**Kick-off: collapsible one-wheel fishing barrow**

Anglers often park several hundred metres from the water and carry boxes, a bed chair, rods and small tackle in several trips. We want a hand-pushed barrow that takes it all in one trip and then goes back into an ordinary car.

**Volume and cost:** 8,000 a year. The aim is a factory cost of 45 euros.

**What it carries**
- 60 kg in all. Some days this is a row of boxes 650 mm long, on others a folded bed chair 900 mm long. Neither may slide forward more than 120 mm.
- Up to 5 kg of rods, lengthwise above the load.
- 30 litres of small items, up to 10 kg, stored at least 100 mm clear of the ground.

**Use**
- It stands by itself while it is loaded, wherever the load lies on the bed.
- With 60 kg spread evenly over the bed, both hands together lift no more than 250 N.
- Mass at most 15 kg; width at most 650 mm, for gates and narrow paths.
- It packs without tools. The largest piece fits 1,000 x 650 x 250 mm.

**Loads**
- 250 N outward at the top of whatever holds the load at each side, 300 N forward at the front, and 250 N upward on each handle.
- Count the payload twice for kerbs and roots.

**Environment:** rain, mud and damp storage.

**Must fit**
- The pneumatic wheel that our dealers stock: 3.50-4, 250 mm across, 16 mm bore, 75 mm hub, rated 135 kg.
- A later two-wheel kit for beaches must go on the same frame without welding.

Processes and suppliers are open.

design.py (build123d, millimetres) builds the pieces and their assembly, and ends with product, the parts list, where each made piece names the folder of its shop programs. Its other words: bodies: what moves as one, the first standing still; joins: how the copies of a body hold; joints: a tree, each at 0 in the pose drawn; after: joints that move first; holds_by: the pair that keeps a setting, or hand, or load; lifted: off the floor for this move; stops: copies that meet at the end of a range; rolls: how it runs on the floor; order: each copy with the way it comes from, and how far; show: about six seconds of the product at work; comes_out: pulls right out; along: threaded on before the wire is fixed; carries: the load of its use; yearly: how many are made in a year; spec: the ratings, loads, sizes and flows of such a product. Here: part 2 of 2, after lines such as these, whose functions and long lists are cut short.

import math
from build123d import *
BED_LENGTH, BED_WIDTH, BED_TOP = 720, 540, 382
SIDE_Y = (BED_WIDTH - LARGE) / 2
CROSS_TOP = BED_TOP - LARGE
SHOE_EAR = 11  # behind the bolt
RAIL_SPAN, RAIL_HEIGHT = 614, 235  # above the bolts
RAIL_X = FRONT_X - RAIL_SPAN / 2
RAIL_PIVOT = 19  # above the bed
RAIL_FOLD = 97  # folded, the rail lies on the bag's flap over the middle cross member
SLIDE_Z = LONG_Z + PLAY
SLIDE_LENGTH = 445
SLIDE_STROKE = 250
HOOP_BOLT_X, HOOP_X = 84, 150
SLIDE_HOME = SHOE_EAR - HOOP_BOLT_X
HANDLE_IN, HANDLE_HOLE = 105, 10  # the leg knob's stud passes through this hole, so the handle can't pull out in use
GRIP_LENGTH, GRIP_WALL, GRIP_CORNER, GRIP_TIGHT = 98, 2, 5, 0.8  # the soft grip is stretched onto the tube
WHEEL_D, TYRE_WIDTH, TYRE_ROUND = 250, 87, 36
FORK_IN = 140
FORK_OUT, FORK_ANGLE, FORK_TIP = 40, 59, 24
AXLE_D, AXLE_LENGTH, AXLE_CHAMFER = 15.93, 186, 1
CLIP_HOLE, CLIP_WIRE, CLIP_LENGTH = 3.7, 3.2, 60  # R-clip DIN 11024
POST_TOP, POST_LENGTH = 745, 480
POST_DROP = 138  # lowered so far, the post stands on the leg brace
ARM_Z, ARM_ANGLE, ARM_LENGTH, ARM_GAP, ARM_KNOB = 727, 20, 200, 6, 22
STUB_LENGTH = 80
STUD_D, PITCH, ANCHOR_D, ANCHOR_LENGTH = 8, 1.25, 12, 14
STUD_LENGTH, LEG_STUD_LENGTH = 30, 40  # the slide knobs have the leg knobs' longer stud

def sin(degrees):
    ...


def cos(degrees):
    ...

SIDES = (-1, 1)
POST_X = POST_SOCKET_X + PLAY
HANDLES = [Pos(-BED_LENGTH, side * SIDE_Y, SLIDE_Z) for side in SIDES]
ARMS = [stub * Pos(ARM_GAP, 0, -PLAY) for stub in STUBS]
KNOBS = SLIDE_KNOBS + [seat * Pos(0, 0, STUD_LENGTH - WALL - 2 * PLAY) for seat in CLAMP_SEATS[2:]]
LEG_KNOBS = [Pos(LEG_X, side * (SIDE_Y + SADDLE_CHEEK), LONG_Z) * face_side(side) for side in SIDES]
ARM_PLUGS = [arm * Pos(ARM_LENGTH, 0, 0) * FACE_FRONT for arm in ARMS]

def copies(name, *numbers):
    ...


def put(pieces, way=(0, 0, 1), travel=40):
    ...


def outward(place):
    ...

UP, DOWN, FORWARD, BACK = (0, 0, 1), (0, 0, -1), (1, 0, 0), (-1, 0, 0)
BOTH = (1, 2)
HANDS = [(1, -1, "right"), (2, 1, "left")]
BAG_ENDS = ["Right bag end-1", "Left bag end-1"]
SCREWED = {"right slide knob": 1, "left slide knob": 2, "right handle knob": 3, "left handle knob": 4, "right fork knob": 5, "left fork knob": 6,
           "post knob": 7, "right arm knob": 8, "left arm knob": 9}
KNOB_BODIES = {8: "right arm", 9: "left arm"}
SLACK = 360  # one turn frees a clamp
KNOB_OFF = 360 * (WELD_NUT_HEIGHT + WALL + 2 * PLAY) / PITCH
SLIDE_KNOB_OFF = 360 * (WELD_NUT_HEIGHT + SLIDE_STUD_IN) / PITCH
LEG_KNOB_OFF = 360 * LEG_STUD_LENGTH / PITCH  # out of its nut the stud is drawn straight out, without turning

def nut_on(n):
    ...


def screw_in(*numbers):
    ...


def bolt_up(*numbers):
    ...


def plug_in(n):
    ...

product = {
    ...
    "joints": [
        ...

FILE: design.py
        # The slide knobs' studs run in the bars' slots and stop them; the bars come out only once these knobs are unscrewed completely
        {"name": "extension", "type": "slide", "on": "frame", "moves": "slides", "at": [0, 0, SLIDE_Z], "axis": FORWARD, "range": [SLIDE_HOME, SLIDE_HOME + SLIDE_STROKE],
         "after": {"right slide knob": SLACK, "left slide knob": SLACK}, "holds_by": ["Slide knob stud-1", "Slide bar-1"]},

        # The hoop folds once the bars stand a shoe's ear out from home
        {"name": "hoop", "type": "hinge", "on": "slides", "moves": "hoop", "at": [HOOP_BOLT_X, 0, SLIDE_Z], "axis": [0, -1, 0], "range": [0, 90],
         "after": {"right rail": RAIL_FOLD, "left rail": RAIL_FOLD}, "holds_by": ["Hoop shoe-1", "Slide bar-1"]},
        *[{"name": f"{hand} handle", "type": "slide", "on": "frame", "moves": f"{hand} handle", "at": list(HANDLES[n - 1].position), "axis": BACK, "range": [0, HANDLE_IN],
           "comes_out": True, "after": {f"{hand} handle knob": SLACK, f"{hand} leg knob": LEG_KNOB_OFF}, "holds_by": [f"Knob stud-{n}", f"Handle-{n}"]} for n, side, hand in HANDS],
        {"name": "rest", "type": "slide", "on": "frame", "moves": "rest", "at": [POST_X, 0, CROSS_TOP], "axis": UP, "range": [-POST_DROP, POST_LENGTH - POST_TOP + CROSS_TOP],
         "comes_out": True, "after": {"post knob": SLACK}, "holds_by": ["Knob stud-5", "Rest post-1"]},
        *[{"name": f"{hand} arm", "type": "slide", "on": "rest", "moves": f"{hand} arm", "at": list(ARMS[n - 1].position), "axis": list(ARMS[n - 1].x_axis.direction),
           "range": [0, STUB_LENGTH - ARM_GAP], "comes_out": True, "after": {f"{hand} arm knob": SLACK}, "holds_by": [f"Knob stud-{n + 5}", f"Rest stub-{n}"]} for n, side, hand in HANDS],
        *[{"name": name, "type": "screw", "on": KNOB_BODIES.get(n, "frame"), "moves": name, "at": list(KNOBS[n - 1].position), "axis": outward(KNOBS[n - 1]),
           "pitch": PITCH, "range": [0, SLIDE_KNOB_OFF if n < 3 else KNOB_OFF], "comes_out": True} for name, n in SCREWED.items()],
        *[{"name": f"{hand} leg knob", "type": "screw", "on": "legs", "moves": f"{hand} leg knob", "at": list(LEG_KNOBS[n - 1].position), "axis": [0, side, 0],
           "pitch": PITCH, "range": [0, LEG_KNOB_OFF], "comes_out": True} for n, side, hand in HANDS],
    ],
    "stops": [
        *[{"joint": f"{hand} rail", "at": 0, "between": [f"Side rail-{n}", f"Rail bracket-{2 * n}"]} for n, side, hand in HANDS],
        *[{"joint": f"{hand} rail", "at": RAIL_FOLD, "between": [f"Side rail-{n}", "Bag body-1"]} for n, side, hand in HANDS],
        *[{"joint": "hoop", "at": at, "between": ["Hoop shoe-1", "Slide bar-1"]} for at in (0, 90)],
        {"joint": "extension", "at": SLIDE_HOME, "between": ["Hoop shoe-1", "Long member-1"]},
        {"joint": "extension", "at": SLIDE_HOME + SLIDE_STROKE, "between": ["Slide knob stud-1", "Slide bar-1"]},
        {"joint": "legs", "at": 0, "between": ["Leg saddle-1", "Long member-1"]},
        {"joint": "rest", "at": -POST_DROP, "between": ["Rest post-1", "Leg brace-1"]},
    ],
    "order": [
        {"group": "bed", "steps": [
            put("Cross member-1"), put(copies("Bed bar", 1, 2, 3, 4)), put("Front cross member-1", FORWARD), put(copies("Fork socket", 1, 2, 3, 4), DOWN),
            put(copies("Long member", 1, 2)), put("Cross member-2", DOWN), put("Front tie-1"), put("Post socket-1", BACK), put(copies("Rail bracket", 1, 2, 3, 4)),
            *[nut_on(n) for n in (1, 2, 3, 4, 5, 6, 7, 12, 13)]]},
        put("@bed"),
        {"group": "legs", "steps": [
            put("Leg brace-1"), *[put(f"Leg-{n}", (0, side, 0)) for n, side, hand in HANDS], put(copies("Leg saddle", 1, 2)), put(copies("Foot", 1, 2), DOWN), nut_on(10), nut_on(11)]},
        put(copies("Handle", 1, 2), BACK, HANDLE_IN + 5), put(copies("Grip", 1, 2), BACK, GRIP_LENGTH),
        put("@legs", DOWN), *[put([f"Leg knob-{n}", f"Leg knob stud-{n}"], (0, side, 0), LEG_STUD_LENGTH + 5) for n, side, hand in HANDS], *screw_in(3, 4),
        put(copies("Side rail", 1, 2)), *bolt_up(1, 2, 3, 4),
        {"group": "hoop", "steps": [put(copies("Hoop shoe", 1, 2)), put("Front hoop-1"), put("Hoop bar-1", FORWARD)]},
        {"group": "front", "steps": [put("@hoop"), put(copies("Slide bar", 1, 2), DOWN), *bolt_up(5, 6), plug_in(1), plug_in(2)]},
        put("@front", FORWARD, SLIDE_LENGTH), *screw_in(1, 2),
        put(copies("Fork arm", 1, 2), FORWARD, FORK_IN + 5), *screw_in(5, 6),
        put(["Wheel rim-1", "Wheel bearings-1", "Tyre-1", "Inner tube-1"], DOWN, WHEEL_D), put(copies("Spacer", 1, 2), DOWN),
        put("Axle-1", (0, -1, 0), AXLE_LENGTH), put(copies("R-clip", 1, 2), (-cos(FORK_ANGLE), 0, sin(FORK_ANGLE)), CLIP_LENGTH),
        {"group": "rest", "steps": [put("Rest post-1"), *[put(f"Rest stub-{n}", (0, side, 0)) for n, side, hand in HANDS]]},
        put("@rest", UP, 100), plug_in(3), *screw_in(7),
        *[step for n, side, hand in HANDS for step in (
            {"group": f"{hand} arm", "steps": [put(f"Rest arm-{n}"), nut_on(n + 7)]},
            put(f"@{hand} arm", ARMS[n - 1].x_axis.direction, STUB_LENGTH), put(f"Arm plug-{n}", outward(ARM_PLUGS[n - 1]), 15), *screw_in(n + 7))],
        {"group": "bag", "steps": [
            put("Bag body-1"), *[put(end, (0, side, 0)) for end, side in zip(BAG_ENDS, SIDES)], put(copies("Seam tape", 1, 2, 3, 4), UP, 250),
            put(copies("Strap", 1, 2), DOWN, 170), put(copies("Long hook tape", 1, 2), DOWN), put(copies("Short hook tape", 1, 2), DOWN),
            put(copies("End binding", 1, 2), UP, 100), put(["Rear binding-1", "Front binding-1"], UP, 100)]},
        put("@bag", UP, 300),  # it goes in with its flaps open; they are then wrapped round the tubes and pressed shut
    ],
    "rolls": {"along": FORWARD, "wheels": [["wheel", "Tyre-1"]]},

    "show": [
        {"move": {"roll": 400}, "seconds": 1.4},
        {"move": {"right slide knob": SLACK, "left slide knob": SLACK}, "seconds": 0.4},
        {"move": {"extension": SLIDE_HOME + SLIDE_STROKE}, "seconds": 0.9},
        {"move": {"extension": SLIDE_HOME + SHOE_EAR}, "seconds": 0.8},
        {"move": {"right rail": RAIL_FOLD, "left rail": RAIL_FOLD}, "seconds": 0.9},
        {"move": {"hoop": 90}, "seconds": 0.9},
    ],
    "carries": [{"on": copies("Bed bar", 1, 2, 3, 4), "newtons": 600}],
    "spec": {"size": [1450, None, None], "grams": 13700,
             "loads": [*[{"on": f"Grip-{n}", "newtons": 250, "way": UP} for n in BOTH],
                       *[{"on": f"Side rail-{n}", "newtons": 250, "way": [0, side, 0], "at": [RAIL_X, side * SIDE_Y, BED_TOP + RAIL_PIVOT + RAIL_HEIGHT]} for n, side, hand in HANDS],
                       {"on": "Front hoop-1", "newtons": 300, "way": FORWARD}]},
}
